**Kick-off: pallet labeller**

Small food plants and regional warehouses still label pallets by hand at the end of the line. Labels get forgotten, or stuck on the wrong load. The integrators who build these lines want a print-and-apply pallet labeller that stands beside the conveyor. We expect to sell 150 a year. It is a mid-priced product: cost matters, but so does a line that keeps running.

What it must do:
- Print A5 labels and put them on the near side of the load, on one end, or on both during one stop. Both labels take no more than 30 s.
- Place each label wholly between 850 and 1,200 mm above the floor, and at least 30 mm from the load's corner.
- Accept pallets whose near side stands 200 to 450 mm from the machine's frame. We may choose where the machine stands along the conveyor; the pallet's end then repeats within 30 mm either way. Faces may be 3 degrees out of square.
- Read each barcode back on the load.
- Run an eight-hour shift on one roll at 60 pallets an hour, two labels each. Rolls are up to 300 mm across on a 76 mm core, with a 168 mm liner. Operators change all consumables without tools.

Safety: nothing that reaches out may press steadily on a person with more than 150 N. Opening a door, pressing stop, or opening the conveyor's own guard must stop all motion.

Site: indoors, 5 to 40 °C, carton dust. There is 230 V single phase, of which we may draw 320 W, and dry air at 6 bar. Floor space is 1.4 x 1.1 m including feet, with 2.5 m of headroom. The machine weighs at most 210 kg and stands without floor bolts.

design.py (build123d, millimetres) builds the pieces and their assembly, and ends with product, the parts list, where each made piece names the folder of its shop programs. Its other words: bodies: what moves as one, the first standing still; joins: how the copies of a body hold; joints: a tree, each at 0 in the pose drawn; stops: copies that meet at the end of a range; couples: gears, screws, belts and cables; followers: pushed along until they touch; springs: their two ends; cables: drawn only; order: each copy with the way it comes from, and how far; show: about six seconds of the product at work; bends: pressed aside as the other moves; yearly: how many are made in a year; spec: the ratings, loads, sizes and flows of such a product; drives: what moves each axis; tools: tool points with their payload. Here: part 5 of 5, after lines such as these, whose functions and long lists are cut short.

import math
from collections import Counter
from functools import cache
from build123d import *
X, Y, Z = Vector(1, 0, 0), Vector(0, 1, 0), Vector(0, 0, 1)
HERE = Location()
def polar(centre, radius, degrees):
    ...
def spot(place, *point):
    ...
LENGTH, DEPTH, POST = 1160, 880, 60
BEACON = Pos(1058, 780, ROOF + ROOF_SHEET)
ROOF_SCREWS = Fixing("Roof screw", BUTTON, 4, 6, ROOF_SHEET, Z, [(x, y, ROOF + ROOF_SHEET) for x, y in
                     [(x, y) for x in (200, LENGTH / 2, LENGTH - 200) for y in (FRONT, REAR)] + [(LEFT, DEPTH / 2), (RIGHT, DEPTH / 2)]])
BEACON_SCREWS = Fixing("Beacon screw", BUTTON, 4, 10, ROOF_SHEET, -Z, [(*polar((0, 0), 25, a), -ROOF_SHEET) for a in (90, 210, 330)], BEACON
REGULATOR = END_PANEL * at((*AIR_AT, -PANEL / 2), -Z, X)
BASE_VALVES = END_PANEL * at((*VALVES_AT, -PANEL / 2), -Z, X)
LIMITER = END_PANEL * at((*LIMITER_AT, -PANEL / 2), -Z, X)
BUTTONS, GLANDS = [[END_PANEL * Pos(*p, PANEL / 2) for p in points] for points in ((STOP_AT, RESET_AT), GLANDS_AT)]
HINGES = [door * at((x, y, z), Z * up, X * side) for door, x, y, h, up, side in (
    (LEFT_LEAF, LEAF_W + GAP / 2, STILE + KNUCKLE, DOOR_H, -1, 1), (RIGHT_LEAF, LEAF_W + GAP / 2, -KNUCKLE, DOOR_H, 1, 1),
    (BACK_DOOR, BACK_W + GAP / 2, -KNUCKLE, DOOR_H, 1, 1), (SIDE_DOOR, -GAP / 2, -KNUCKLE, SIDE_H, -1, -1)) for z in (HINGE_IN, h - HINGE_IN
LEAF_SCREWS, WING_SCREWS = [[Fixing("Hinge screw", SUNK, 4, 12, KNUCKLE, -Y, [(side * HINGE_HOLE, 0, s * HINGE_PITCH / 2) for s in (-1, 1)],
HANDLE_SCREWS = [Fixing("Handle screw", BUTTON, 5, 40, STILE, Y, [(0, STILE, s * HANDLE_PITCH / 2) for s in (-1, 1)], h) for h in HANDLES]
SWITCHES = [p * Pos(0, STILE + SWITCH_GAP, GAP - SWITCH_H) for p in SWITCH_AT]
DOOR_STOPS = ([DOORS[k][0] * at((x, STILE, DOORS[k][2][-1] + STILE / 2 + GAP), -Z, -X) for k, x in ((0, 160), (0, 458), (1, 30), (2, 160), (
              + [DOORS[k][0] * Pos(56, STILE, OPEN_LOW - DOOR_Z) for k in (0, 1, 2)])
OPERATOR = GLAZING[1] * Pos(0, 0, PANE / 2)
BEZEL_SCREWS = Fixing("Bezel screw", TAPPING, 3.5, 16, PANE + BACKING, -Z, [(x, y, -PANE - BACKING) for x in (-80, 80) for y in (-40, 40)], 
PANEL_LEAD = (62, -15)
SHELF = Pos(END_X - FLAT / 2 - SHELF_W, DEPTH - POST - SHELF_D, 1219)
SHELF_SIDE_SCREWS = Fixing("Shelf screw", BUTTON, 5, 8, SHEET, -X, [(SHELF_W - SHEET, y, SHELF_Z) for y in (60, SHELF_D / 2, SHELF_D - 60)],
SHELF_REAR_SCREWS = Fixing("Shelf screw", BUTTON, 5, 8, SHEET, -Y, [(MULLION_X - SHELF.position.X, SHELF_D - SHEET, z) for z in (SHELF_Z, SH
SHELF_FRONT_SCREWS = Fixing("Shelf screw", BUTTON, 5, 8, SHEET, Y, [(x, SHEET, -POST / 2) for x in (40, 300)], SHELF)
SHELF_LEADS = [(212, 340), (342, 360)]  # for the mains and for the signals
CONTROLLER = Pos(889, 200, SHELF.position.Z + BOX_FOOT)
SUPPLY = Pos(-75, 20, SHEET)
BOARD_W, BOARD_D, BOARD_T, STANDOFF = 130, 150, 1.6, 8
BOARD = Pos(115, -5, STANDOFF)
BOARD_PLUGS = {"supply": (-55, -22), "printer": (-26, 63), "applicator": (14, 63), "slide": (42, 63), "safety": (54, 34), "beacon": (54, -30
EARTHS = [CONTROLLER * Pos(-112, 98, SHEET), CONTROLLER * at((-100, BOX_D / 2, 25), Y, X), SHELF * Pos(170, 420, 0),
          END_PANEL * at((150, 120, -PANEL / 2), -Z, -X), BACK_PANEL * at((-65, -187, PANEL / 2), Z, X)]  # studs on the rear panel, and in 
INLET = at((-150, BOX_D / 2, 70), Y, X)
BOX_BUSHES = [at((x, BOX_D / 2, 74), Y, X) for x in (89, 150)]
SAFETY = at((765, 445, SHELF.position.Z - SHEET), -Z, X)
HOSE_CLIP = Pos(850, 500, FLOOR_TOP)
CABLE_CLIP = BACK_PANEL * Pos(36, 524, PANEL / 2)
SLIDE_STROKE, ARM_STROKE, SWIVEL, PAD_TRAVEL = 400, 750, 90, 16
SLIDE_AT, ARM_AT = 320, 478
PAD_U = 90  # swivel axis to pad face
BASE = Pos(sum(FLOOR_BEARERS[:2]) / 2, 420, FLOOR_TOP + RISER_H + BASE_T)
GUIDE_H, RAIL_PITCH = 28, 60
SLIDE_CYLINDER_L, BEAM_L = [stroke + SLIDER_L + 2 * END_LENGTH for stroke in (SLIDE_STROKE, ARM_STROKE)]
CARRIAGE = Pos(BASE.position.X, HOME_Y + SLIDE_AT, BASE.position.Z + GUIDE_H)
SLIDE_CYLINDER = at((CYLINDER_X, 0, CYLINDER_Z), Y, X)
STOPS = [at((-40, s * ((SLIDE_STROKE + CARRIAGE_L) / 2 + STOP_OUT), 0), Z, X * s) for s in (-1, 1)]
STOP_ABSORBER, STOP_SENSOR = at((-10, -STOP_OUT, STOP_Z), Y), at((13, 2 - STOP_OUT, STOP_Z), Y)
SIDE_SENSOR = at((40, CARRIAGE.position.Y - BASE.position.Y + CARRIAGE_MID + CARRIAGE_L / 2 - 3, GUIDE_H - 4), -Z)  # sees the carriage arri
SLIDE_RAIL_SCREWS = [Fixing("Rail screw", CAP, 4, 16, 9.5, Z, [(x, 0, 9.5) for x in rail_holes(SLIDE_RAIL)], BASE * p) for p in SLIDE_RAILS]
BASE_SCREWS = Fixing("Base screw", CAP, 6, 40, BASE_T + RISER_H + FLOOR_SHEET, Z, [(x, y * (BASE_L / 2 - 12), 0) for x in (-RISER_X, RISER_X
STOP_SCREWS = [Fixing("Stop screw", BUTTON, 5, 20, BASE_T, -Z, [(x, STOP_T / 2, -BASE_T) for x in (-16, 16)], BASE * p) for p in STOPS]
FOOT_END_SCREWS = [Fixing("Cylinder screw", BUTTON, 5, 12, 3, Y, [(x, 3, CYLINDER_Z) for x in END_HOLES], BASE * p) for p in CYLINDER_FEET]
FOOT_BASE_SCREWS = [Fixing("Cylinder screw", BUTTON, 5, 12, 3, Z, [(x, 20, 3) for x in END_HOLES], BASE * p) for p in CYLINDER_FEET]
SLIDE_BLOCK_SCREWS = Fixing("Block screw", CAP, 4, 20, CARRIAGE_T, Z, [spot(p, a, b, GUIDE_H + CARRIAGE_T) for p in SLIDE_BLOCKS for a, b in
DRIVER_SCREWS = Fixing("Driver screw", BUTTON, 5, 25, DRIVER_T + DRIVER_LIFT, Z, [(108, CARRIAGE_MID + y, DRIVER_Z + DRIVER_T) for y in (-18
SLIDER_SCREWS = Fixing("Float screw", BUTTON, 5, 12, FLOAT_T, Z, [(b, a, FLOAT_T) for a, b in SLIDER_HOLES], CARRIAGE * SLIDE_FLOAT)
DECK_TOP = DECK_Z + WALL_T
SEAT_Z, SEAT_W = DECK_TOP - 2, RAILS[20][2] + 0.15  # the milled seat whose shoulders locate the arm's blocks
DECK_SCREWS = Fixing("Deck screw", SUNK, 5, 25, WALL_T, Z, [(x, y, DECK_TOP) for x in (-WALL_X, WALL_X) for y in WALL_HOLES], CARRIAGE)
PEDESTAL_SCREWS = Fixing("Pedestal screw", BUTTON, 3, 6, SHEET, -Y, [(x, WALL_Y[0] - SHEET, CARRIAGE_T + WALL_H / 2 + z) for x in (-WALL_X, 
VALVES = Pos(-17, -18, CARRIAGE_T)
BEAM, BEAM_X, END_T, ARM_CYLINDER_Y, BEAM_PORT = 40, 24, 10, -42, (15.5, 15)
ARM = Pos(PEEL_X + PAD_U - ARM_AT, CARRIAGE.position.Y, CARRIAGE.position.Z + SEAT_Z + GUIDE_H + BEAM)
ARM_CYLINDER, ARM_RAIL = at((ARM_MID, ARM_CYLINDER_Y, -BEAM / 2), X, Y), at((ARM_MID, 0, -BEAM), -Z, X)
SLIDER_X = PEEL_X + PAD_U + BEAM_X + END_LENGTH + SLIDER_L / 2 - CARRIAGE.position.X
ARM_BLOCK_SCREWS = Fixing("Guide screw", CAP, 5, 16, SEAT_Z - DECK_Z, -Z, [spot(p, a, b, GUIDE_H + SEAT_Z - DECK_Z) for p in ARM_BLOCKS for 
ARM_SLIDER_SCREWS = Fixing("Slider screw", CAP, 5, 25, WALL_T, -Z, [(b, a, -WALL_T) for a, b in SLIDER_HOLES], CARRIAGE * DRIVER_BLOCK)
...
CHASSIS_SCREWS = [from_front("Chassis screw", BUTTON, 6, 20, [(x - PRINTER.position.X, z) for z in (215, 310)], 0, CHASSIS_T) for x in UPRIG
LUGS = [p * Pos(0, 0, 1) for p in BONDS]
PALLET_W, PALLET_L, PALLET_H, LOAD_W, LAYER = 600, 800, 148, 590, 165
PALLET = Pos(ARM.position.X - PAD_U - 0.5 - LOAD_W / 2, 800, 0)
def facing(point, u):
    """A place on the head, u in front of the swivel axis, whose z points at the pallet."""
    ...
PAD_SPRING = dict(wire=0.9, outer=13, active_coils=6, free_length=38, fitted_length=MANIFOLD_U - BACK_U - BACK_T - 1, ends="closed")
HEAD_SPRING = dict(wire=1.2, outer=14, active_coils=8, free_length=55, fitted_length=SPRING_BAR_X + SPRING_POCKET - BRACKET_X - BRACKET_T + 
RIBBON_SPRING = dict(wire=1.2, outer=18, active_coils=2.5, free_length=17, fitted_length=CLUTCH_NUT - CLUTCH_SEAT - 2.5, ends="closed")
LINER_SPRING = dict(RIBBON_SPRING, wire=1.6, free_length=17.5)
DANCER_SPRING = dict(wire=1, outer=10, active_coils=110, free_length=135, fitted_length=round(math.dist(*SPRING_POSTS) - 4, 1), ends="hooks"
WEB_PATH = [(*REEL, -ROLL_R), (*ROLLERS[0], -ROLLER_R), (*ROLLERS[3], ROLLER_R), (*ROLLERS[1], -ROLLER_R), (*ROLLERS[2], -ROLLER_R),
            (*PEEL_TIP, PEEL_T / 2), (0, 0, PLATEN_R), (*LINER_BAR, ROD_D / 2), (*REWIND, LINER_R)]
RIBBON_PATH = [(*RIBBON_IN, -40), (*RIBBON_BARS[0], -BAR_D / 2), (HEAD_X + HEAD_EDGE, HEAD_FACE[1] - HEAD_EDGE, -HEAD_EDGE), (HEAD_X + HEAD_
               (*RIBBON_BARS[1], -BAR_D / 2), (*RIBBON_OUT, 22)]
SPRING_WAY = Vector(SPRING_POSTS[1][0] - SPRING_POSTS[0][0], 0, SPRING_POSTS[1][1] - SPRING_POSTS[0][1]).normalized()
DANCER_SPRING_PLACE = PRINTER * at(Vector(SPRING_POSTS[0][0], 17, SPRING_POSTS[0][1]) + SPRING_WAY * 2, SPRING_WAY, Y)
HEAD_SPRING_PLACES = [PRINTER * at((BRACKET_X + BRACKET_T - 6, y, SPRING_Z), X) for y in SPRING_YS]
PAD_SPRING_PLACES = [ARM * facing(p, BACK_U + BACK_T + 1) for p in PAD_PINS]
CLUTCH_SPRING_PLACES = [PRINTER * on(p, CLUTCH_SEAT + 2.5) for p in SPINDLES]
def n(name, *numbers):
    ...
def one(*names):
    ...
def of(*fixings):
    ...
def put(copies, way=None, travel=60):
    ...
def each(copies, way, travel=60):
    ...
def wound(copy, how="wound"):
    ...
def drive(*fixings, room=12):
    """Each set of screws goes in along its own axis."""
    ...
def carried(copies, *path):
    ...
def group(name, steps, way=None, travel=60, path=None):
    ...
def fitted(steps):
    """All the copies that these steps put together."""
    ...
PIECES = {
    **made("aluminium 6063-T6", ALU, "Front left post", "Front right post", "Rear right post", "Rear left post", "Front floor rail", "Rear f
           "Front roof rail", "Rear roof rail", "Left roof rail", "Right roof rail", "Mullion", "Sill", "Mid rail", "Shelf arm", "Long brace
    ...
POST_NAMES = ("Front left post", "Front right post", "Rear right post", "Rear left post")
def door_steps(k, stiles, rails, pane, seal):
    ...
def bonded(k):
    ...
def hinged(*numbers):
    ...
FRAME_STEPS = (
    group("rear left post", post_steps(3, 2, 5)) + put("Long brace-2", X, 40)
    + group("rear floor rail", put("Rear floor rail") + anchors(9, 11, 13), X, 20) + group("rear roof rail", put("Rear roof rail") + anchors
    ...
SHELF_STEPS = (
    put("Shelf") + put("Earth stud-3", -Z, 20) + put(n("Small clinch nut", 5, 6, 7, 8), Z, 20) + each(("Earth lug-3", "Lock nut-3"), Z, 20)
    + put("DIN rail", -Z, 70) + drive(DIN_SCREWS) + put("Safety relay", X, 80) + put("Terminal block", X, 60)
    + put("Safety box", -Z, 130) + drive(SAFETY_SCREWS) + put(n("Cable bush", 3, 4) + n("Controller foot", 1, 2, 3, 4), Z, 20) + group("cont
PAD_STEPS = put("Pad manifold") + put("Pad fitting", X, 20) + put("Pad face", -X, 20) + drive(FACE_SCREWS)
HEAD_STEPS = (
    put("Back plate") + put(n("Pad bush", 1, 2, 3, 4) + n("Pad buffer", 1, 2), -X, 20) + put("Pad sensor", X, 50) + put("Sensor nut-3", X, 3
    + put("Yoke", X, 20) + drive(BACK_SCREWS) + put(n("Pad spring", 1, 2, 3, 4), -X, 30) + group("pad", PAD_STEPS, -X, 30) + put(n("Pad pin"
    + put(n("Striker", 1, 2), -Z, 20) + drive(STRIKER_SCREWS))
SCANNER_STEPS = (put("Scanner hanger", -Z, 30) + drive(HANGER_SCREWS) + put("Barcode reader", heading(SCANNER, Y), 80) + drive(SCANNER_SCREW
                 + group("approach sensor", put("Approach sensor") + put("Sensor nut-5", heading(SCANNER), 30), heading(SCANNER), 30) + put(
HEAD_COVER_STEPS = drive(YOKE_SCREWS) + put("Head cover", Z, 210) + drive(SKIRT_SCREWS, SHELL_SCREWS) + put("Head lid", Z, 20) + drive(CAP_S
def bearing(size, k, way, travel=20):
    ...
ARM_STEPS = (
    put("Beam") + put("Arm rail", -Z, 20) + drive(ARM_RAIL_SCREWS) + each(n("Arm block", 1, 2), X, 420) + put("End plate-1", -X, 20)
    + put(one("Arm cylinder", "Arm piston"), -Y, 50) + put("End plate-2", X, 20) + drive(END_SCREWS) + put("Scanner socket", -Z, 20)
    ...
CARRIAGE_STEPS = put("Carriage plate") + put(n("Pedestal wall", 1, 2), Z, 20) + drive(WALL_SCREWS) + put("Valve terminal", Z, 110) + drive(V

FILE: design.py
APPLICATOR_STEPS = (
    put("Base plate") + each(("Home sensor-3", "Sensor nut-4"), Z, 40) + bonded(1) + put(n("Slide rail", 1, 2), Z, 20) + drive(SLIDE_RAIL_SCREWS) + each(n("Slide block", 1, 3, 2, 4), Y, 280)
    + group("slide cylinder", put(one("Slide cylinder", "Slide piston")) + put("Cylinder foot-1", -Y, 20) + put("Cylinder foot-2", Y, 20) + drive(FOOT_END_SCREWS), Z, 50) + drive(FOOT_BASE_SCREWS)
    + [step for k, way in ((1, -Y), (2, Y)) for step in put(f"Stop block-{k}", Z, 20) + drive(STOP_SCREWS[k - 1]) + put(n("Shock absorber", k) + n("Home sensor", k), way, 50) + put(n("Absorber nut", k) + n("Sensor nut", k), way, 40)]
    + group("carriage", CARRIAGE_STEPS, Z, 30) + drive(SLIDE_BLOCK_SCREWS) + put(["Float plate-1", *n("Driver spacer", 1, 2)], Z, 20) + drive(SLIDER_SCREWS)
    + group("driver plate", put("Driver plate") + put("Float stud-1", -Z, 20), Z, 20) + drive(DRIVER_SCREWS)
    + group("arm", ARM_STEPS, Z, 60) + drive(DECK_SCREWS) + put("Pedestal cover", -Y, 20) + drive(PEDESTAL_SCREWS)
    + put("Chain bracket", Y, 60) + drive(BRACKET_SCREWS) + put(one("Cable chain", "Chain end"), Y, 60) + drive(CHAIN_BOLTS, MOVING_SCREWS) + put(n("Lock nut", 6, 7), -Z, 20))


def spindle_steps(k):
    drum, spring = (f"Ribbon mandrel-{k}", f"Ribbon spring-{k}") if k < 3 else ("Liner mandrel", "Liner spring")
    grips = put(n("Ribbon grip", 2 * k - 1, 2 * k), -Z, 20) if k < 3 else put("Liner clasp", -Y, 190)
    return (group(f"spindle {k}", put(f"Spindle housing-{k}") + bearing("Small", 2 * k + 1, -Y) + bearing("Small", 2 * k + 2, Y), Y, 30) + drive(HOUSING_SCREWS[k - 1])
            + group(f"mandrel {k}", put(f"Spindle shaft-{k}") + put(drum, -Y, 70) + drive(MANDREL_SCREWS[k - 1]) + grips, -Y, 280) + put(f"Clutch disc-{k}", Y, 50) + drive(DISC_SCREWS[k - 1])
            + each((f"Clutch felt-{k}", f"Clutch pulley-{k}", f"Thrust washer-{k}", spring, f"Clutch nut-{k}", f"Jam nut-{k}"), Y, 40))


def guided(k):
    """A roller with the collars that guide the web."""
    return put(f"Web roller-{GUIDED[k] + 1}") + put(f"Web guide-{2 * k + 1}", Y, 20) + put(f"Web guide-{2 * k + 2}", -Y, 20) + drive(GUIDE_SCREWS[k])


BRACKET_STEPS = put("Head bracket") + put("Pivot pin-1", Y, 20) + put("Pivot pin-2", -Y, 20) + put("Print head", -X, 20) + drive(PRINT_HEAD_SCREWS) + put("Lift rod", X, 20)
LEVER_STEPS = group("lever", put("Cam shaft") + put("Lift lever", -Z, 20), -Y, 40) + put("Lift cam", Y, 20) + drive(CAM_SCREW)
DANCER_STEPS = (put("Dancer arm") + put(["Dancer bush-1", "Brake pin-1", "Spring post-2", "Spacer-3"], -Y, 20) + put("Roller axle-4", -Y, 20) + drive(DANCER_SCREW)
                + put("Web roller-4", -Y, 190) + put("End washer-4", -Y, 20) + drive(DANCER_AXLE_SCREW))

PRINTER_STEPS = (
    put("Chassis") + put("Reel axle", -Y, 50) + put("Axle nut", Y, 40) + bonded(2) + put(n("Dancer pin", 1, 2) + one("Spring post"), Y, 20) + bearing("Small", 1, -Y) + put("Pivot bush-1", -Y, 20)
    + group("air tube", put("Air tube") + put("Tube plug", -Y, 20), -Y, 40) + drive(TUBE_SCREW)
    + group("platen", put("Platen shaft") + put("Platen sleeve", -Y, 210), -Y, 280) + group("print head", BRACKET_STEPS, -Y, 220)
    + put(n("Head spring", 1, 2), X, 20) + put("Spring bar", X, 30)
    + group("peel edge", put("Peel bar") + put("Peel edge", X, 20) + drive(EDGE_SCREWS), -Y, 220)
    + group("platen bar", put("Platen bar") + put(n("Plate dowel", 1, 2), Y, 20) + put(n("Plate dowel", 3, 4), -Y, 20), -Y, 220)
    + put(one("Gap sensor", "Roll sensor", "Ribbon sensor", "Cord eyelet") + n("Ribbon bar", 1, 2), -Y, 220) + put("Cord post", Y, 20) + each(("Head sensor", "Sensor nut-7"), X, 40)
    + drive(TIE_SCREWS[0], PEEL_SCREWS[0], PLATEN_BAR_SCREWS[0], BAR_SCREWS[0], GAP_SCREWS, ROLL_SCREWS, RIBBON_SENSOR_SCREWS, BRAKE_SCREW, POST_SCREW)
    + group("outboard plate", put("Outboard plate") + bearing("Small", 2, Y), -Y, 30) + drive(PEEL_SCREWS[1], PLATEN_BAR_SCREWS[1])
    + group("head plate", put("Head plate") + put("Pivot bush-2", Y, 20) + put(one("Cam bush") + n("Lever stop", 1, 2), -Y, 30) + LEVER_STEPS, -Y, 30) + drive(TIE_SCREWS[1], BAR_SCREWS[1])
    + spindle_steps(1) + spindle_steps(2) + spindle_steps(3)
    + put(n("Roller axle", 1, 2, 3, 5) + n("Cover rod", 1, 2), -Y, 220) + drive(ROD_SCREWS) + group("first roller", guided(0), -Y, 220) + put("Web roller-2", -Y, 220) + group("last roller", guided(1), -Y, 220)
    + put(n("End washer", 1, 2, 3), -Y, 30) + drive(AXLE_SCREWS)
    + put("Platen pulley", Y, 80) + drive(PLATEN_SCREW) + put("Pulley spacer", Y, 60)
    + [step for k in (1, 2) for step in group(f"drive pulley {k}", put(f"Drive pulley-{k}") + put(f"Freewheel-{k}", Y, 30), Y, 60)] + put("End washer-7", Y, 20) + drive(PLATEN_END_SCREW) + put(n("Spacer", 1, 2), Y, 70)
    + group("motor", put(one("Feed motor", "Motor rotor")) + put("Motor plate", -Y, 30) + drive(MOTOR_SCREWS) + put("Motor pulley", -Y, 30) + drive(PINION_SCREW), Y, 70)
    + wound("Feed belt") + drive(BRIDGE_SCREWS) + wound("Ribbon belt") + wound("Rewind belt")  # the belts are endless, and are slipped over their pulleys
    + put("Drive guard", Y, 100) + drive(GUARD_SCREWS)
    + group("dancer", DANCER_STEPS, Y, 230) + put("End washer-6", Y, 20) + drive(PIVOT_SCREW) + put("Dancer spring", SPRING_WAY.cross(Y), 60)
    + group("reel", put("Reel hub") + bearing("Large", 3, Y) + bearing("Large", 4, -Y) + put("Reel disc-1", Y, 20) + drive(REEL_DISC_SCREWS[0]) + each(n("Reel grip", 2, 1), -Y, 190), -Y, 230)
    + put("End washer-5", -Y, 20) + drive(REEL_SCREW))
LOADING_STEPS = (
    put(one("Label roll", "Liner roll", "Ribbon roll", "Used ribbon"), -Y, 330) + wound("Label web", "threaded") + wound("Ribbon", "threaded")
    + group("reel lock", put("Reel collar") + put("Outer reel disc", Y, 20) + drive(REEL_DISC_SCREWS[1]), -Y, 200) + put("Collar screw", -Z, 20) + put("Ribbon cover", -Y, 340) + put(n("Cover screw", 1, 2), -Y, 20))
ROOF_STEPS = put("Roof") + put(one("Beacon base", "Green lamp", "Yellow lamp", "Red lamp", "Beacon cap"), Z, 20) + drive(BEACON_SCREWS)
FOLD_STEPS = door_steps(0, ("Handle stile-1", "Hinge stile-1"), n("Leaf rail", 1, 2), "Left pane", "Leaf gasket-1") + put("Handle-1", -Y, 20) + drive(HANDLE_SCREWS[0])
LEAF_STEPS = (door_steps(1, ("Hinge stile-2", "Hinge stile-3"), n("Leaf rail", 3, 4), "Right pane", "Leaf gasket-2")
              + group("operator panel", put("Panel bezel") + put(one("Keypad", "Display"), -Y, 30) + each(one("Panel tape", "Panel face"), -Y, 20), -Y, 30)
              + put("Panel backing", Y, 30) + drive(BEZEL_SCREWS) + put("Panel bush", Y, 20))
BACK_DOOR_STEPS = door_steps(2, ("Handle stile-2", "Hinge stile-4"), n("Rear door rail", 1, 2), "Rear pane", "Rear door gasket") + put("Handle-2", Y, 20) + drive(HANDLE_SCREWS[1])
SIDE_DOOR_STEPS = door_steps(3, ("Side hinge stile", "Side lock stile"), n("Side door rail", 1, 2, 3), "Side panel", "Side door gasket")
ORDER = (
    FRAME_STEPS + group("shelf", SHELF_STEPS, path=(Z * 135, X * -40, Y * -DEPTH))
    + [step for f in (SHELF_SIDE_SCREWS, SHELF_REAR_SCREWS, SHELF_FRONT_SCREWS) for c in f.copies for step in carried([c], f.way * 120, Z * -160, Y * -DEPTH)]
    + put(n("Riser", 1, 2), Z, 30) + group("applicator", APPLICATOR_STEPS, path=(Z * 10, X * -800)) + drive(BASE_SCREWS)
    + group("printer", PRINTER_STEPS, path=(Y * -2, X * 14, Y * -450)) + drive(CHASSIS_SCREWS) + LOADING_STEPS + group("roof", ROOF_STEPS, Z, 30) + drive(ROOF_SCREWS)
    + group("front door", LEAF_STEPS + group("folding leaf", FOLD_STEPS, -X, 20) + hinged(0, 1, 2, 3) + drive(LEAF_SCREWS[:2]), -Y, 60) + drive(LEAF_SCREWS[2:4])
    + group("rear door", BACK_DOOR_STEPS + hinged(4, 5), Y, 60) + drive(LEAF_SCREWS[4:6]) + group("side door", SIDE_DOOR_STEPS + hinged(6, 7), -X, 450) + drive(LEAF_SCREWS[6:])
    + group("pallet", put("Pallet") + put("Load", Z, 20) + put("Label", -Y, 20), -X, 100))

# ---------------------------------------------------------------- What moves as one
PAD_BODY = fitted(PAD_STEPS) + n("Pad pin", 1, 2, 3, 4)
HEAD_BODY = [c for c in fitted(HEAD_STEPS + HEAD_COVER_STEPS + SCANNER_STEPS) if c not in PAD_BODY] + one("Swivel vane shaft", "Swivel spindle", "Circlip") + n("Large inner ring", 1, 2) + of(SPINDLE_SCREW)
CARRIAGE_BODY = (fitted(CARRIAGE_STEPS) + n("Float plate", 1, 2) + n("Float stud", 1, 2) + n("Driver spacer", 1, 2) + one("Slide piston", "Arm piston", "Driver plate", "Driver block", "Pedestal deck", "Pedestal cover", "Chain bracket", "Cable chain")
                 + n("Slide block", 1, 2, 3, 4) + n("Arm block", 1, 2) + n("Shock absorber", 3, 4) + n("Absorber nut", 3, 4) + n("Lock nut", 6, 7)
                 + of(SLIDE_BLOCK_SCREWS, DRIVER_SCREWS, SLIDER_SCREWS, DECK_SCREWS, PEDESTAL_SCREWS, BRACKET_SCREWS, ARM_BLOCK_SCREWS, ARM_SLIDER_SCREWS, ARM_FLOAT_SCREWS, CHAIN_BOLTS))


def spindle_body(k):
    return [c for c in fitted(spindle_steps(k)) if not c.startswith(("Spindle housing", "Housing screw", "Small outer ring"))]


def wings(*numbers):
    return [c for k in numbers for c in n("Hinge wing", k + 1) + of(WING_SCREWS[k])]


BODIES = {
    "frame": one("Base plate"),
    "carriage": CARRIAGE_BODY,
    "arm": [c for c in fitted(ARM_STEPS) if c not in PAD_BODY + HEAD_BODY + CARRIAGE_BODY] + one("Chain end") + of(MOVING_SCREWS),
    "head": HEAD_BODY,
    "pad": PAD_BODY,
    "platen": one("Platen shaft", "Platen sleeve", "Platen pulley", "Pulley spacer") + n("Drive pulley", 1, 2) + n("Freewheel", 1, 2) + n("Small inner ring", 1, 2) + n("End washer", 7) + of(PLATEN_SCREW, PLATEN_END_SCREW),
    "rotor": one("Motor rotor", "Motor pulley") + of(PINION_SCREW),
    "ribbon spindle": spindle_body(1),
    "take-up spindle": spindle_body(2),
    "liner spindle": spindle_body(3),
    "reel": one("Reel hub", "Reel collar", "Reel disc", "Outer reel disc", "Collar screw") + n("Large outer ring", 3, 4) + n("Reel grip", 1, 2) + of(REEL_DISC_SCREWS),
    "dancer": [c for c in fitted(DANCER_STEPS) if c != "Web roller-4"],
    "roller 1": fitted(guided(0)),
    "roller 2": n("Web roller", 2),
    "roller 3": fitted(guided(1)),
    "roller 4": n("Web roller", 4),
    "lever": fitted(LEVER_STEPS),
    "print head": fitted(BRACKET_STEPS),
    "right leaf": fitted(LEAF_STEPS) + wings(2, 3) + n("Hinge leaf", 1, 2) + of(LEAF_SCREWS[:2]),
    "left leaf": fitted(FOLD_STEPS) + wings(0, 1),
    "rear door": fitted(BACK_DOOR_STEPS) + wings(4, 5),
    "side door": fitted(SIDE_DOOR_STEPS) + wings(6, 7),
    "pallet": one("Pallet", "Load", "Label"),
}
JOINS = (
    [[f"Post cap-{k + 1}", f"{name}-1", "press"] for k, name in enumerate(POST_NAMES)]
    + [[f"Door magnet-{k + 1}", rail, "glue"] for k, rail in enumerate(("Leaf rail-2", "Leaf rail-4", "Rear door rail-2", "Side door rail-3"))]
    + [[c, "Controller tray-1", "press"] for c in n("Standoff", *range(1, 7)) + n("Large clinch nut", 1, 2, 3, 4) + n("Small clinch nut", 1, 2, 3, 4) + n("Earth stud", 1, 2)]
    + [[c, "Shelf-1", "press"] for c in n("Small clinch nut", 5, 6, 7, 8) + n("Earth stud", 3)]
    + [[f"Cable bush-{k}", "Controller tray-1" if k < 3 else "Shelf-1", "snap"] for k in range(1, 5)]
    + [[f"Door buffer-{k + 1}", f"Door stop-{k + 1}", "glue"] for k in range(len(DOOR_STOPS))]
    + [[c, "Back plate-1", "press"] for c in n("Pad bush", 1, 2, 3, 4)]
    + [[c, "Chassis-1", "press"] for c in one("Pivot bush", "Small outer ring") + n("Dancer pin", 1, 2)]
    + [[c, "Head plate-1", "press"] for c in ("Pivot bush-2", "Cam bush-1", *n("Lever stop", 1, 2))] + [[c, "Platen bar-1", "press"] for c in n("Plate dowel", 1, 2, 3, 4)]
    + [[f"Ribbon grip-{k + 1}", f"Ribbon mandrel-{k // 2 + 1}", "press"] for k in range(4)] + [[f"Freewheel-{k}", f"Drive pulley-{k}", "press"] for k in (1, 2)]
    # each pressed inner ring sits on a k5 journal, which is drawn at the nominal size
    + [[f"Small {which} ring-{2 * k + j}", f"Spindle {seat}-{k}", "press"] for k in (1, 2, 3) for j in (1, 2) for which, seat in (("outer", "housing"), ("inner", "shaft"))]
    + [[f"Large {which} ring-{k}", f"{seat}-1", "press"] for which, ks, seat in (("outer", (1, 2), "Swivel housing"), ("inner", (1, 2), "Swivel spindle"), ("outer", (3, 4), "Reel hub")) for k in ks]
    + [[c, "Head bracket-1", "press"] for c in n("Pivot pin", 1, 2) + one("Lift rod")] + [[c, "Dancer arm-1", "press"] for c in ("Dancer bush-1", "Brake pin-1")]
    + [["Mains plug-1", "Mains inlet-1", "press"],  # it is held by its spring contacts
       ["Small outer ring-2", "Outboard plate-1", "press"], ["Earth stud-4", "End panel-1", "press"], ["Earth stud-5", "Rear panel-1", "press"], ["Liner clasp-1", "Liner mandrel-1", "clamp"],
       ["Panel bush-1", "Panel backing-1", "snap"], ["Hose clip-1", "Floor-1", "glue"], ["Cable clip-1", "Rear panel-1", "glue"],
       ["Tube plug-1", "Air tube-1", "glue"], ["Platen sleeve-1", "Platen shaft-1", "glue"], ["Mains inlet-1", "Controller tray-1", "snap"], ["Fascia-1", "Controller tray-1", "glue"],
       ["Safety relay-1", "DIN rail-1", "clamp"], ["Terminal block-1", "DIN rail-1", "clamp"], ["Keypad-1", "Panel bezel-1", "glue"],
       ["Panel tape-1", "Panel bezel-1", "glue"], ["Panel face-1", "Panel tape-1", "glue"], ["Load-1", "Pallet-1", "rests"], ["Label-1", "Load-1", "glue"]])


def printer_hinge(name, body, point, parent="frame", **more):
    return {"name": name, "type": "hinge", "on": parent, "moves": body, "at": spot(PRINTER, point[0], WEB_Y, point[1]), "axis": Y, **more}


def door_hinge(name, parent, body, k, way, **more):
    return {"name": name, "type": "hinge", "on": parent, "moves": body, "at": HINGES[k].position, "axis": Z * way, "range": [0, 180], **more}


JOINTS = [
    {"name": "slide", "type": "slide", "on": "frame", "moves": "carriage", "at": CARRIAGE.position, "axis": Y, "range": [-SLIDE_AT, SLIDE_STROKE - SLIDE_AT]},
    {"name": "arm", "type": "slide", "on": "carriage", "moves": "arm", "at": spot(CARRIAGE, SLIDER_X, 0, SEAT_Z + GUIDE_H), "axis": -X, "range": [-ARM_AT, ARM_STROKE - ARM_AT]},
    {"name": "swivel", "type": "hinge", "on": "arm", "moves": "head", "at": spot(ARM, 0, 0, HOUSING_Z + 22), "axis": -Z, "range": [0, SWIVEL]},
    {"name": "pad", "type": "slide", "on": "head", "moves": "pad", "at": spot(ARM, -BACK_U, 0, PAD_Z), "axis": X, "range": [0, PAD_TRAVEL]},
    printer_hinge("feed", "platen", (0, 0)),
    printer_hinge("feed rotor", "rotor", MOTOR),
    printer_hinge("ribbon unwind", "ribbon spindle", RIBBON_IN),
    printer_hinge("ribbon take-up", "take-up spindle", RIBBON_OUT),
    printer_hinge("liner rewind", "liner spindle", REWIND),
    printer_hinge("label unwind", "reel", REEL),
    printer_hinge("dancer", "dancer", REEL, range=[0, DANCER_SWING]),
    *[printer_hinge(f"roller {k + 1}", f"roller {k + 1}", p, "dancer" if k == 3 else "frame") for k, p in enumerate(ROLLERS)],
    printer_hinge("head lift", "print head", PIVOT, range=[-HEAD_LIFT, 0]),
    {**printer_hinge("head lever", "lever", CAM, range=[-CAM_TURN, 0], holds_by=one("Lift cam", "Lift rod")), "at": spot(PRINTER, CAM[0], -SPAN - CHASSIS_T / 2, CAM[1])},
    door_hinge("front door", "frame", "right leaf", 2, 1),
    door_hinge("fold", "right leaf", "left leaf", 0, -1, after={"front door": 90}),
    door_hinge("rear door", "frame", "rear door", 4, 1),
    door_hinge("side door", "frame", "side door", 6, -1, after={"arm": -ARM_AT}),
    {"name": "pallet", "type": "slide", "on": "frame", "moves": "pallet", "at": PALLET.position, "axis": Y, "range": [0, 1200], "loose": True},  # a conveyor or a truck takes it away
]
STOPS_AT = [("slide", -SLIDE_AT, "Carriage plate-1", "Shock absorber-1"), ("slide", SLIDE_STROKE - SLIDE_AT, "Carriage plate-1", "Shock absorber-2"),
            ("arm", -ARM_AT, "End plate-1", "Shock absorber-3"), ("arm", ARM_STROKE - ARM_AT, "End plate-2", "Shock absorber-4"),
            ("swivel", 0, "Striker-1", "Shock absorber-5"), ("swivel", SWIVEL, "Striker-2", "Shock absorber-6"),
            ("head lever", 0, "Lift lever-1", "Lever stop-1"), ("head lever", -CAM_TURN, "Lift lever-1", "Lever stop-2"),
            ("pad", 0, "Pad pin-1", "Back plate-1"), ("pad", PAD_TRAVEL, "Pad manifold-1", "Pad buffer-1"),
            ("dancer", 0, "Dancer arm-1", "Dancer pin-1"), ("dancer", DANCER_SWING, "Dancer arm-1", "Dancer pin-2"), ("head lift", -HEAD_LIFT, "Head bracket-1", "Spring bar-1"),
            ("front door", 0, "Leaf rail-3", "Door buffer-7"), ("front door", 180, "Hinge wing-3", "Hinge leaf-3"), ("fold", 180, "Hinge wing-1", "Hinge leaf-1"),
            ("rear door", 0, "Rear door rail-1", "Door buffer-8"), ("rear door", 180, "Hinge wing-5", "Hinge leaf-5"),
            ("side door", 0, "Side door rail-3", "Door buffer-5"), ("side door", 180, "Hinge wing-7", "Hinge leaf-7")]


def spring(copy, place, sizes, fixed, moving):
    return {"copy": copy, "from": [fixed, place.position], "to": [moving, spot(place, 0, 0, sizes["fitted_length"])]}


# ---------------------------------------------------------------- Cables and air lines
# Rails: mains 90 to 250 V, 6 A fuse and switch in the inlet -> power supply, 24 V 13.4 A -> main board (12 A fuse), which makes 5 V 1 A and 3.3 V 0.3 A.
#   Its branches have fuses of their own: print head 8 A, safety relay 3.5 A, sensors and reader 1.5 A, beacon and line 1 A.
#   The safety relay switches the 24 V that feeds the motor driver and all valves (2.8 A), and the dump valve. The stop button, the four door switches and the contacts
#   of the conveyor's guard, which shuts in the arm's window, lie in its two channels; the reset button closes it. Twelve cores join it to the terminal block.
# Earth: from the inlet to the supply and to a stud in the controller; from a stud behind it to the shelf, and on through the printer's loom to the chassis;
#   from the terminal block under the shelf to the end panel, the rear panel, the frame and the slide's base.
# Printer loom: feed motor (stepper driver, 1.5 A a phase), print head (24 V, 6.3 A peak, on 2 x 1 mm2, and a screened data cable), and the sensors for gap, roll, ribbon and open head (inputs).
# Applicator loom: the carriage's five valves (low-side outputs), and through the terminal's inputs the end switches of arm and swivel, the pad and approach sensors,
#   the vacuum switch that tells of a label on the pad, and the barcode reader (serial).
# Slide loom: the four solenoids of the base valves, and the slide's three sensors. At the middle one the 5/3 valve shuts, and the check valves hold the carriage for the side label.
# Safety loom: relay supply, switched 24 V, and the relay's state in series with the regulator's pressure switch. Beacon: three low-side outputs. Panel: 5 V and serial.
# Line: serial to the host, the input for a pallet in place, and the output that releases the conveyor.
# Air: filter regulator, 6 bar -> base valves (air tube) -> hose loop -> valve terminal (swivel, vacuum, blow-off) -> cable chain;
#   and through the force limiter, 2.7 bar -> base valves (slide) -> hose loop -> valve terminal (arm). A creep valve throttles each cylinder's exhaust for the last of its way.
def via(body, place, *points):
    return [(body, spot(place, *p)) for p in points]


def fixed(*points):
    return via("frame", HERE, *points)


def lead(d, finish, *legs):
    """A cable through the corners of its legs, each rounded to three and a half diameters where there is room."""
    corners = sum(legs, [])
    ways = [(b - a).normalized() for (_, a), (_, b) in zip(corners, corners[1:])]
    through = [[*corners[0], ways[0]]]
    rooms = [(b - a).length * (0.9 if k in (0, len(ways) - 1) else 0.48) for k, ((_, a), (_, b)) in enumerate(zip(corners, corners[1:]))]
    for (body, p), a, b, before, after in zip(corners[1:], ways, ways[1:], rooms, rooms[1:]):
        cut = min(max(3.5 * d * math.tan(math.radians(a.get_angle(b)) / 2), d), before, after)
        through += [[body, p - a * cut, a], [body, p + b * cut, b]]
    return {"d": d, "finish": finish, "through": through + [[*corners[-1], ways[-1]]]}


def from_board(plug, bush, dx=0, dz=0):
    """Up from a plug of the main board, and out through a bush."""
    (x, y), high = BOARD_PLUGS[plug], BOX_BUSHES[bush].position.Z - STANDOFF
    return via("frame", CONTROLLER * BOARD, (x, y, BOARD_T + 8), (x, y, high + dz)) + via("frame", CONTROLLER * BOX_BUSHES[bush], (dx, -dz, -18), (dx, -dz, 40))


def through_shelf(k, dx=0, dy=0):
    return via("frame", SHELF * Pos(SHELF_LEADS[k]), (dx, dy, 60), (dx, dy, -50))


def to_terminals(dy, dz=34):
    return via("frame", SAFETY, (95, dy, dz), (36, dy, dz))


def up_the_corner(k):
    """Along the shelf, and up beside the rear right post."""
    return fixed((1085 - 14 * k, 500, 1232), (1085 - 14 * k, 805, 1232), (1085 - 14 * k, 805, 1800))


def hose_loop(side):
    """Through the clip on the floor, and in a free bow, long enough for the slide's stroke, to the carriage's valves."""
    lane = 9.5 * side
    return (via("frame", HOSE_CLIP, (190 - lane, 200, 7), (160 - lane, lane, 7), (-40, lane, 7), (-110, lane - 70, 7), (lane - 195, lane - 70, 7))
            + via("carriage", CARRIAGE, (330 + lane, 94 + lane, -51), (200, 94 + lane, 31))
            + via("carriage", CARRIAGE * VALVES, (-14 * side, 112 + lane, 16), (-14 * side, 40, 16)))


def through_chain(k):
    """From the valve terminal over the bracket, through the chain in one of its eight lanes, and out at the nose."""
    dy, dz = 7 * (k % 4 - 1.5), 7 * (k // 4) - 2.5
    y, high = CHAIN_Y + dy, CHAIN_H / 2 + dz
    bend = [polar((0, 0), (CHAIN_R - dz) / math.cos(math.pi / 12), a) for a in range(-75, 90, 30)]
    return (via("carriage", CARRIAGE, (-12 - dz, 22, 45 - dy), (-12 - dz, y, 45 - dy), (-12 - dz, y, DECK_TOP + 3 + high), (142 + high / 2, y, DECK_TOP + 3 + high), (212 + high / 2, y, CHAIN_SEAT + high))
            + via("carriage", CHAIN, *[(x, dy, z) for x, z in bend]) + via("arm", MOVING_END, (-165, dy, -dz)))


def under_head(k, x, port):
    """Along the rear of the beam, round its end, and in a loop under the swivel up to the ejector."""
    z, y, low = 8 * k - 26, -9 - 7.5 * k, 7.5 * k - 112
    return (via("arm", ARM, (170, 30, z), (6, 30, z), (6, y, z), (6, y, low))
            + via("head", ARM, (x, EJECTOR[0] - 6, low), (x, EJECTOR[0] - 6, port), (EJECTOR_T - BACK_U, EJECTOR[0] - 6, port)))


def into_printer(dx, dz, y=30):
    """From the end of the loom, and through the hole in the chassis."""
    x, z = HEAD_LEAD[0] + dx, HEAD_LEAD[1] + dz
    return via("frame", PRINTER, (175, y, 190), (175, y, 150 + dx), (x, y, 135 + dx), (x, y, z))


def to_lug(place):
    return via("frame", place, (40, 0, 2), (15, 0, 2))


CORD, SIGNAL, TUBE, PALE = "black rubber", "#8a8c8e rubber", "#202428 rubber", "#d8d8d4 rubber"
CORES = ("brown rubber", "blue rubber", "#7fb62f rubber")
SLIDE_PORT, ARM_PORT = SLIDE_CYLINDER_L / 2 - 14, BEAM_L / 2 - 14
SUPPLY_END = CONTROLLER * SUPPLY * Pos(100, 0, 16)
# The brake cord is tied so that it comes taut just before the dancer meets its stop, and slackens as the web lifts the dancer
BRAKE_WRAP = [polar(REEL, (HUB_NOSE - 0.5) / 2 / math.cos(math.pi / 12), a) for a in range(192, 60, -30)] + [polar(REEL, 28, 12)]
CABLES = [
    lead(8, CORD, via("frame", CONTROLLER * INLET, (-8, 0, 45), (-8, 0, 105)), through_shelf(0), via("frame", GLANDS[0], (0, 0, -90), (0, 0, 70))),
    lead(6, SIGNAL, from_board("line", 1, -6, -10), through_shelf(1, -4, -11), via("frame", GLANDS[1], (0, 0, -70), (0, 0, 70))),
    *[lead(2.5, core, via("frame", CONTROLLER * INLET, (8 * k - 12, 0, -36), (8 * k - 12, 0, -55 - 9 * k)), via("frame", SUPPLY_END, (0, 45 - 9 * k, 52), (0, 45 - 9 * k, 0))) for k, core in enumerate(CORES)],
    lead(2.5, CORES[2], via("frame", CONTROLLER * INLET, (16, 8, -36), (16, 8, -52)), via("frame", EARTHS[0], (40, -24, 45)), to_lug(EARTHS[0])),
    lead(2.5, CORES[2], to_lug(EARTHS[1])[::-1], via("frame", EARTHS[1], (45, 35, 60)), via("frame", EARTHS[2], (40, -25, 8)), to_lug(EARTHS[2])),
    lead(2.5, CORES[2], fixed((978, 370, 1310), (900, 470, 1250)), to_lug(EARTHS[2])),
    lead(2.5, CORES[2], via("frame", PRINTER, (175, 30, 310)), to_lug(LUGS[2])),
    lead(2.5, CORES[2], to_terminals(-8, 48)[::-1], fixed((1110, 520, 1100)), to_lug(EARTHS[3])),
    lead(2.5, CORES[2], to_terminals(-28, 24)[::-1], fixed((940, 780, 1135), (940, 835, 1125)), to_lug(EARTHS[4])),
    lead(2.5, CORES[2], to_terminals(0, 48)[::-1], fixed((1128, 500, 1140), (1128, 500, 780)), to_lug(LUGS[0])),
    lead(2.5, CORES[2], to_terminals(-16, 48)[::-1], fixed((1080, 740, 1140), (1080, 740, 748), (500, 720, 748)), to_lug(LUGS[1])),
    *[lead(3, core, via("frame", SUPPLY_END, (0, -20 - 9 * k, 0), (0, -20 - 9 * k, 32)), via("frame", CONTROLLER * BOARD * Pos(BOARD_PLUGS["supply"]), (0, 2.54 - 5.08 * k, 42), (0, 2.54 - 5.08 * k, BOARD_T + 8)))
      for k, core in enumerate(("red rubber", CORD))],
    lead(16, CORD, from_board("printer", 0)[:2], fixed((978, 420, 1310)), up_the_corner(0), fixed((1085, 760, 1885), (1085, 420, 1885), (352, 420, 1885), (352, 405, 1780), (350, 335, 1755), (279, 320, 1682), (235, 365, 1600)),
         via("frame", PRINTER, (175, 30, 340), (175, 30, 190))),
    lead(5, CORD, via("frame", PRINTER, (175, 30, 190), (175, 30, 160), (130, 74, 150), (80, 74, 150)), via("frame", PRINTER * MOTOR_PLACE, (0, -55, 37), (0, -21, 37))),
    *[lead(d, finish, into_printer(dx, dz), via("frame", PRINTER, (HEAD_LEAD[0] + dx, y, HEAD_LEAD[1] + dz)), via("print head", PRINTER, (HEAD_LEAD[0] + dx, y, z), (BRACKET_X, y, z)))
      for d, finish, dx, dz, (y, z) in ((6, CORD, 4, -2, HEAD_PLUGS[0]), (5, SIGNAL, -4, -2, HEAD_PLUGS[1]))],
    lead(3, CORD, into_printer(-3, 5, 22), via("frame", PRINTER, (HEAD_LEAD[0] - 3, -6, HEAD_LEAD[1] + 5), (HEAD_LEAD[0] - 3, -6, GAP_SENSOR[1]), (GAP_SENSOR[0] + 10, -6, GAP_SENSOR[1]))),

    lead(3, CORD, into_printer(0, -7, 38), via("frame", PRINTER, (HEAD_LEAD[0], -6, HEAD_LEAD[1] - 7), (80, -6, 22)), via("frame", PRINTER * RIBBON_SENSOR, (RIBBON_FORK / 2, 0, -6))),
    lead(3, CORD, into_printer(4, 5, 38), via("frame", PRINTER, (HEAD_LEAD[0] + 4, -20, HEAD_LEAD[1] + 5), (99, -60, 35)), via("frame", PRINTER * HEAD_SENSOR, (0, 0, 52), (0, 0, 40))),
    lead(3, CORD, via("frame", PRINTER, (175, 30, 345), (200, 5, 345), (ROLL_SENSOR[0], -8, 345), (ROLL_SENSOR[0], -8, ROLL_SENSOR[1] + 30))),
    lead(10, SIGNAL, from_board("applicator", 1, 0, 3)[:2], fixed((1038, 375, 1313)), through_shelf(1, 6), fixed((1100, 700, 1128), (1085, 790, 1095), (1060, 800, 760)), hose_loop(1)),
    lead(6, SIGNAL, from_board("slide", 1, 2, 11), through_shelf(1, -4, 11), fixed((1085, 700, 1115), (1072, 770, 1080)), via("frame", BASE_VALVES, (0, -85, 40), (0, -38, 40))),
    *[lead(3, CORD, via("frame", BASE_VALVES, (17, 40, 9 + 5 * k), (17, 68, 9 + 5 * k)), fixed((1030, 812, 748), (465, 812, 748), (465, y, 748), (x, y, 748)), via("frame", BASE * sensor, *way))
      for k, (sensor, x, y, way) in enumerate(((STOPS[0] * STOP_SENSOR, 232, 80, ((0, 0, 58), (0, 0, 40))), (STOPS[1] * STOP_SENSOR, 258, 760, ((0, 0, 58), (0, 0, 40))), (SIDE_SENSOR, 325, 750, ((0, 0, 52), (0, 0, 40)))))],
    *[lead(2, core, via("frame", SAFETY, (-25, s * 49.5, 72 + 6 * k), (-25, s * 62, 72 + 6 * k), (7 * k - 5, s * 62, 72 + 6 * k), (7 * k - 5, s * 20, 72 + 6 * k), (7 * k - 5, s * 20, 62)))
      for s, core in ((-1, "blue rubber"), (1, CORD)) for k in range(6)],
    lead(7, SIGNAL, from_board("safety", 1, 11, 4), through_shelf(1, -6), to_terminals(-14)),
    lead(6, SIGNAL, to_terminals(-24, 42)[::-1], via("frame", GLANDS[2], (0, 0, -70), (0, 0, 70))),
    *[lead(4, SIGNAL, via("frame", button, (0, 0, -45), (0, 0, -62 - 6 * k)), fixed((1082 - 6 * k, 88, 1185), (920, 431, 1188 - 6 * k)), to_terminals(14, 29 + 6 * k)) for k, button in enumerate(BUTTONS)],
    lead(4, SIGNAL, via("frame", REGULATOR, (-22, 0, 30), (-50, 0, 30)), fixed((1095, 700, 1165)), to_terminals(-4, 40)),
    lead(4, SIGNAL, via("frame", SWITCHES[2], (-36, 18, 11), (-62, 45, 11), (-140, 45, 11)), via("frame", CABLE_CLIP, (-40, 0, 7), (30, 0, 7)), up_the_corner(2)[::-1], through_shelf(1, 4, 12), to_terminals(4)),
    lead(4, SIGNAL, via("frame", SWITCHES[2], (36, 18, 11), (62, 45, 11)), fixed((77, 803, 1835)), via("frame", SWITCHES[3], (-62, 45, 11), (-36, 18, 11))),
    *[lead(4, SIGNAL, via("frame", SWITCHES[a], (36, 18, 11), (62, 45, 11)), via("frame", SWITCHES[b], *[(-62, 45, 11)] * (b > 0), (-36, 18, 11))) for a, b in ((3, 0), (0, 1))],
    lead(6, SIGNAL, from_board("beacon", 1, 11, -5), up_the_corner(1), via("frame", BEACON, (0, 0, -60), (0, 0, 90))),
    lead(4, CORD, from_board("panel", 1, 3, -12), fixed((1110, 360, 1222), (1110, 250, 1222), (1000, 230, 1222), (1000, 170, 1222), (1100, 150, 1222), (1075, 66, 1236)),
         via("right leaf", OPERATOR, (190, -60, -28), (PANEL_LEAD[0], -55, -28), (*PANEL_LEAD, -28), (*PANEL_LEAD, 15), (35, PANEL_LEAD[1], 15))),
    lead(8, TUBE, via("frame", REGULATOR, (-22, 0, 14), (-60, 0, 14)), via("frame", BASE_VALVES, (-58, -25, 14), (-21, -25, 14))),
    lead(8, TUBE, via("frame", LIMITER, (50, -45, 14), (50, 0, 14), (18, 0, 14))),
    lead(8, TUBE, via("frame", LIMITER, (-18, 0, 14), (-50, 0, 14), (-50, 130, 14)), via("frame", BASE_VALVES, (-21, 25, 14))),
    *[lead(8, TUBE, via("frame", BASE_VALVES, (x, 40, 16), (x, 72, 16)), fixed((1075, 783 + x, 776)), hose_loop(side)) for side, x in ((-1, -10), (0, 4))],
    *[lead(6, TUBE, via("frame", BASE_VALVES, (-20.5, 10 + 12 * k, 34), (-58 - 8 * k, 10 + 12 * k, 34)), fixed((1050, 800 - 8 * k, 750), (510 + 8 * k, 800 - 8 * k, 750)),
           via("frame", BASE * SLIDE_CYLINDER, (75, 49, s * SLIDE_PORT), (45, -22, s * SLIDE_PORT), (5.5, -22, s * SLIDE_PORT))) for k, s in enumerate((1, -1))],
    lead(6, TUBE, via("frame", BASE_VALVES, (-20.5, -8, 34), (-60, -8, 60)), fixed((1060, 745, 1162)), through_shelf(0, 10, 0)[::-1], up_the_corner(3), fixed((1040, 760, 1892), (1040, 436, 1892), (345, 436, 1892), (345, 436, 1830), (150, 436, 1700)),
         via("frame", PRINTER * on(AIR_TUBE), (0, -200, GUARD_Y + 15), (0, 0, GUARD_Y + 15), (0, 0, 22))),
    *[lead(CHAIN_H, "#1c1c1c plastic", via("carriage", CHAIN, (-UPPER_RUN, y, CHAIN_R)), via("arm", MOVING_END, (CHAIN_LINK, y, 0))) for y in ((CHAIN_H - CHAIN_W) / 2, (CHAIN_W - CHAIN_H) / 2)],  # the chain's upper run
    lead(6, TUBE, through_chain(4), via("arm", ARM, (215, 30, 16), (150, ARM_CYLINDER_Y, 4)), via("arm", ARM * ARM_CYLINDER, (0, 22, 5.5 - ARM_PORT))),
    lead(6, TUBE, through_chain(5), via("arm", ARM, (190, 49, 23), (190, -18, 23), (450, -18, 15), (500, -10, 4), (800, -10, 4)), via("arm", ARM * ARM_CYLINDER, (0, 22, ARM_PORT - 45), (0, 22, ARM_PORT - 5.5))),
    *[lead(4, TUBE, through_chain(k), via("arm", ARM, (150, 24 + 6 * k, 16), (95, 44 * k - 22, 15), (*polar((0, 0), 66, a), 15), (*polar((0, 0), 66, a), 40), (*polar((0, 0), 42, a), 40))) for k, a in ((0, -20), (1, 20))],
    *[lead(d, finish, through_chain(lane), under_head(k, x, port)) for k, (d, finish, lane, x, port) in enumerate(((6, PALE, 6, 1, 24), (4, PALE, 2, -5, 15), (4, CORD, 3, 7, 36)))],
    lead(8, TUBE, via("head", ARM, (EJECTOR_T - BACK_U, EJECTOR[0] + 5, 5), (7, EJECTOR[0] + 5, 5), (7, -48, PAD_PORT[1])), via("pad", ARM * facing(PAD_PORT, MANIFOLD_U), (0, 0, -34), (0, 0, -17))),
    lead(3, CORD, via("head", ARM, (7, EJECTOR[0] - 6, -45), (-8, -42, -30), (-35, -16, -14), (-35, -16, 92), (-30, 26, 92), (-5, PAD_SENSOR[0], 88), (-5, *PAD_SENSOR), (-16, *PAD_SENSOR))),
    lead(3, CORD, via("head", ARM, (7, EJECTOR[0] - 6, -55), (-2, -48, -80), (-2, 30, -80), (5, 36, -105)), via("head", ARM * APPROACH, (0, 0, 53), (0, 0, 40))),
    *[lead(2.5, CORD, through_chain(3)[-1:], via("arm", ARM, *way)) for way in (
        [(205, 55, 27), (150, -14, 12), (42, -31, 12), (42, -31, -1)],
        [(198, 58, 27), (198, -24, 27), (450, -24, 14), (500, -16, 2), (850, -16, 2), (876, -31, 14), (876, -31, -1)],
        [(200, 48, 20), (130, 14, 18), (85, 0, 18), (ACTUATOR_D / 2, 0, 18)])],
    lead(5, SIGNAL, through_chain(7), via("arm", ARM, (160, 60, 26), (130, -30, 24), (80, -52, 12), (45, -52, 12), (4, -40, 12), (4, -46, -62)), via("arm", ARM * SOCKET, (-5, 0, 12))),
    lead(3, SIGNAL, via("arm", ARM, (4, -43, -20), (4, -66, -36)), via("arm", ARM * SERVICE_SOCKET, (-5, 0, 6))),
    lead(7, SIGNAL, via("arm", ARM * SOCKET, (0, 0, 30), (0, 4, 100)), via("head", ARM * SCANNER_PLUG, (0, 0, 48), (0, 0, 18))),
    lead(2.5, "white fabric", via("dancer", PRINTER * on(BRAKE_PIN), (*polar((0, 0), NECK_D / 2, 240), NECK_Y)), via("frame", PRINTER, *[(x, -4.5, z) for x, z in BRAKE_WRAP], (BRAKE_ANCHOR[0] - 1.7, -1.5, BRAKE_ANCHOR[1] + 2.5))),
    lead(2.5, "white fabric", via("frame", PRINTER, (CORD_POST[0] - 3.5, GROOVES_Y[1], CORD_POST[1]), (RIBBON_IN[0], GROOVES_Y[1], RIBBON_IN[1] + CLUTCH_GROOVE / 2 + 1.3))),
]


LABEL_TURN = round(213 / (2 * math.pi * PLATEN_R) * 360)  # one A5 label and its gap
IDLERS = {joint: round(LABEL_TURN * PLATEN_R / wheel[2]) for joint, wheel in (("ribbon unwind", RIBBON_PATH[0]), *zip(("label unwind", "roller 1", "roller 4", "roller 2", "roller 3"), WEB_PATH))}
# The approach sensor slows arm and slide to 100 mm/s. The pad sensor trips after 4 mm, and the 12 mm that are left give the valves 120 ms to turn the stroke round
TAMP = PAD_TRIP + 6
END_SLIDE = PALLET.position.Y - PALLET_L / 2 - PAD_U - 0.5 - ARM.position.Y

product = {
    "name": "Print-and-apply pallet labeller with a three-axis pneumatic arm",
    "yearly": 150,
    "pieces": PIECES,
    "bodies": BODIES,
    "joins": JOINS,
    "joints": JOINTS,
    "stops": [{"joint": joint, "at": where, "between": [a, b]} for joint, where, a, b in STOPS_AT],
    "drives": [  # the arm works outside the guard, so the force is limited: 2.7 bar on 25 mm, less 1.5 to 1 bar of friction, gives 59 to 83 N
        {"joint": "slide", "by": one("Slide cylinder", "Slide piston"), "rated": 58, "peak": 83, "speed": 200, "brake": False},
        {"joint": "arm", "by": one("Arm piston", "Arm cylinder"), "rated": 58, "peak": 83, "speed": 500, "brake": False},
        {"joint": "swivel", "by": one("Swivel actuator", "Swivel vane shaft"), "rated": 3, "peak": 3.7, "speed": 120, "brake": False},
        {"joint": "feed", "by": one("Feed motor", "Motor rotor"), "rated": 1, "peak": 1.4, "speed": 1310, "brake": False},
    ],
    "tools": [{"on": "Pad face-1", "at": spot(ARM, -PAD_U, 0, PAD_Z), "payload_kg": 0.005}],
    "couples": [
        {"follows": "feed rotor", "drive": "feed", "between": one("Motor pulley", "Platen pulley"), "belt": "Feed belt-1"},
        {"follows": "ribbon take-up", "drive": "feed", "between": ["Clutch pulley-2", "Drive pulley-1"], "belt": "Ribbon belt-1"},
        {"follows": "liner rewind", "drive": "feed", "between": ["Clutch pulley-3", "Drive pulley-2"], "belt": "Rewind belt-1"},
    ],
    "followers": [{"joint": "head lift", "between": one("Lift rod", "Lift cam"), "toward": 1}],
    "springs": ([spring(f"Pad spring-{k + 1}", p, PAD_SPRING, "head", "pad") for k, p in enumerate(PAD_SPRING_PLACES)]
                + [spring(f"Head spring-{k + 1}", p, HEAD_SPRING, "print head", "frame") for k, p in enumerate(HEAD_SPRING_PLACES)]
                + [spring(copy, p, sizes, body, body) for copy, p, sizes, body in zip(n("Ribbon spring", 1, 2) + one("Liner spring"), CLUTCH_SPRING_PLACES, (RIBBON_SPRING, RIBBON_SPRING, LINER_SPRING),
                                                                                      ("ribbon spindle", "take-up spindle", "liner spindle"))]
                + [spring("Dancer spring-1", DANCER_SPRING_PLACE, DANCER_SPRING, "frame", "dancer")]),
    "bends": [["Label web-1", "Web roller-4"], ["Label web-1", "Roller axle-4"]],  # it is the web that pulls the dancer, and its loop shortens
    "cables": CABLES,
    "order": ORDER,
    "show": [
        {"move": {"arm": TAMP, "pad": TAMP}, "seconds": 0.3},
        {"move": {"arm": -ARM_AT, "pad": 0}, "seconds": 1},
        {"move": {"slide": -SLIDE_AT}, "seconds": 0.9},
        {"move": {"feed": LABEL_TURN, **IDLERS, "dancer": 2}, "seconds": 0.8, "steady": True},
        {"move": {"arm": ARM_STROKE - ARM_AT, "dancer": 0}, "seconds": 1.4},
        {"move": {"swivel": SWIVEL}, "seconds": 0.7},
        {"move": {"slide": END_SLIDE}, "seconds": 0.4},
        {"move": {"slide": END_SLIDE + TAMP, "pad": TAMP}, "seconds": 0.2},
        {"move": {"slide": -SLIDE_AT, "pad": 0}, "seconds": 0.4},
    ],
    "spec": {
        "grams": 185000, "volts": 230, "watts": 320, "celsius": [5, 40], "ambient": 40,
        "loads": [{"in": "Air tube-1", "bar": 6}, {"joint": "pad", "newtons": 110}],
        "flows": [{"of": "air", "bar": 6, "in": spot(PRINTER * on(AIR_TUBE), 0, 0, 20), "out": spot(PRINTER * on(AIR_TUBE), 1.9, 1.9, WEB_Y), "bore": 0.8},
                  {"of": "air", "bar": 0.6, "in": spot(ARM, 1 - PAD_U, 0, PAD_Z), "out": spot(ARM * facing(PAD_PORT, MANIFOLD_U), 0, 0, -12), "bore": 0.6}],  # a vacuum, given as its difference of pressure
    },
}
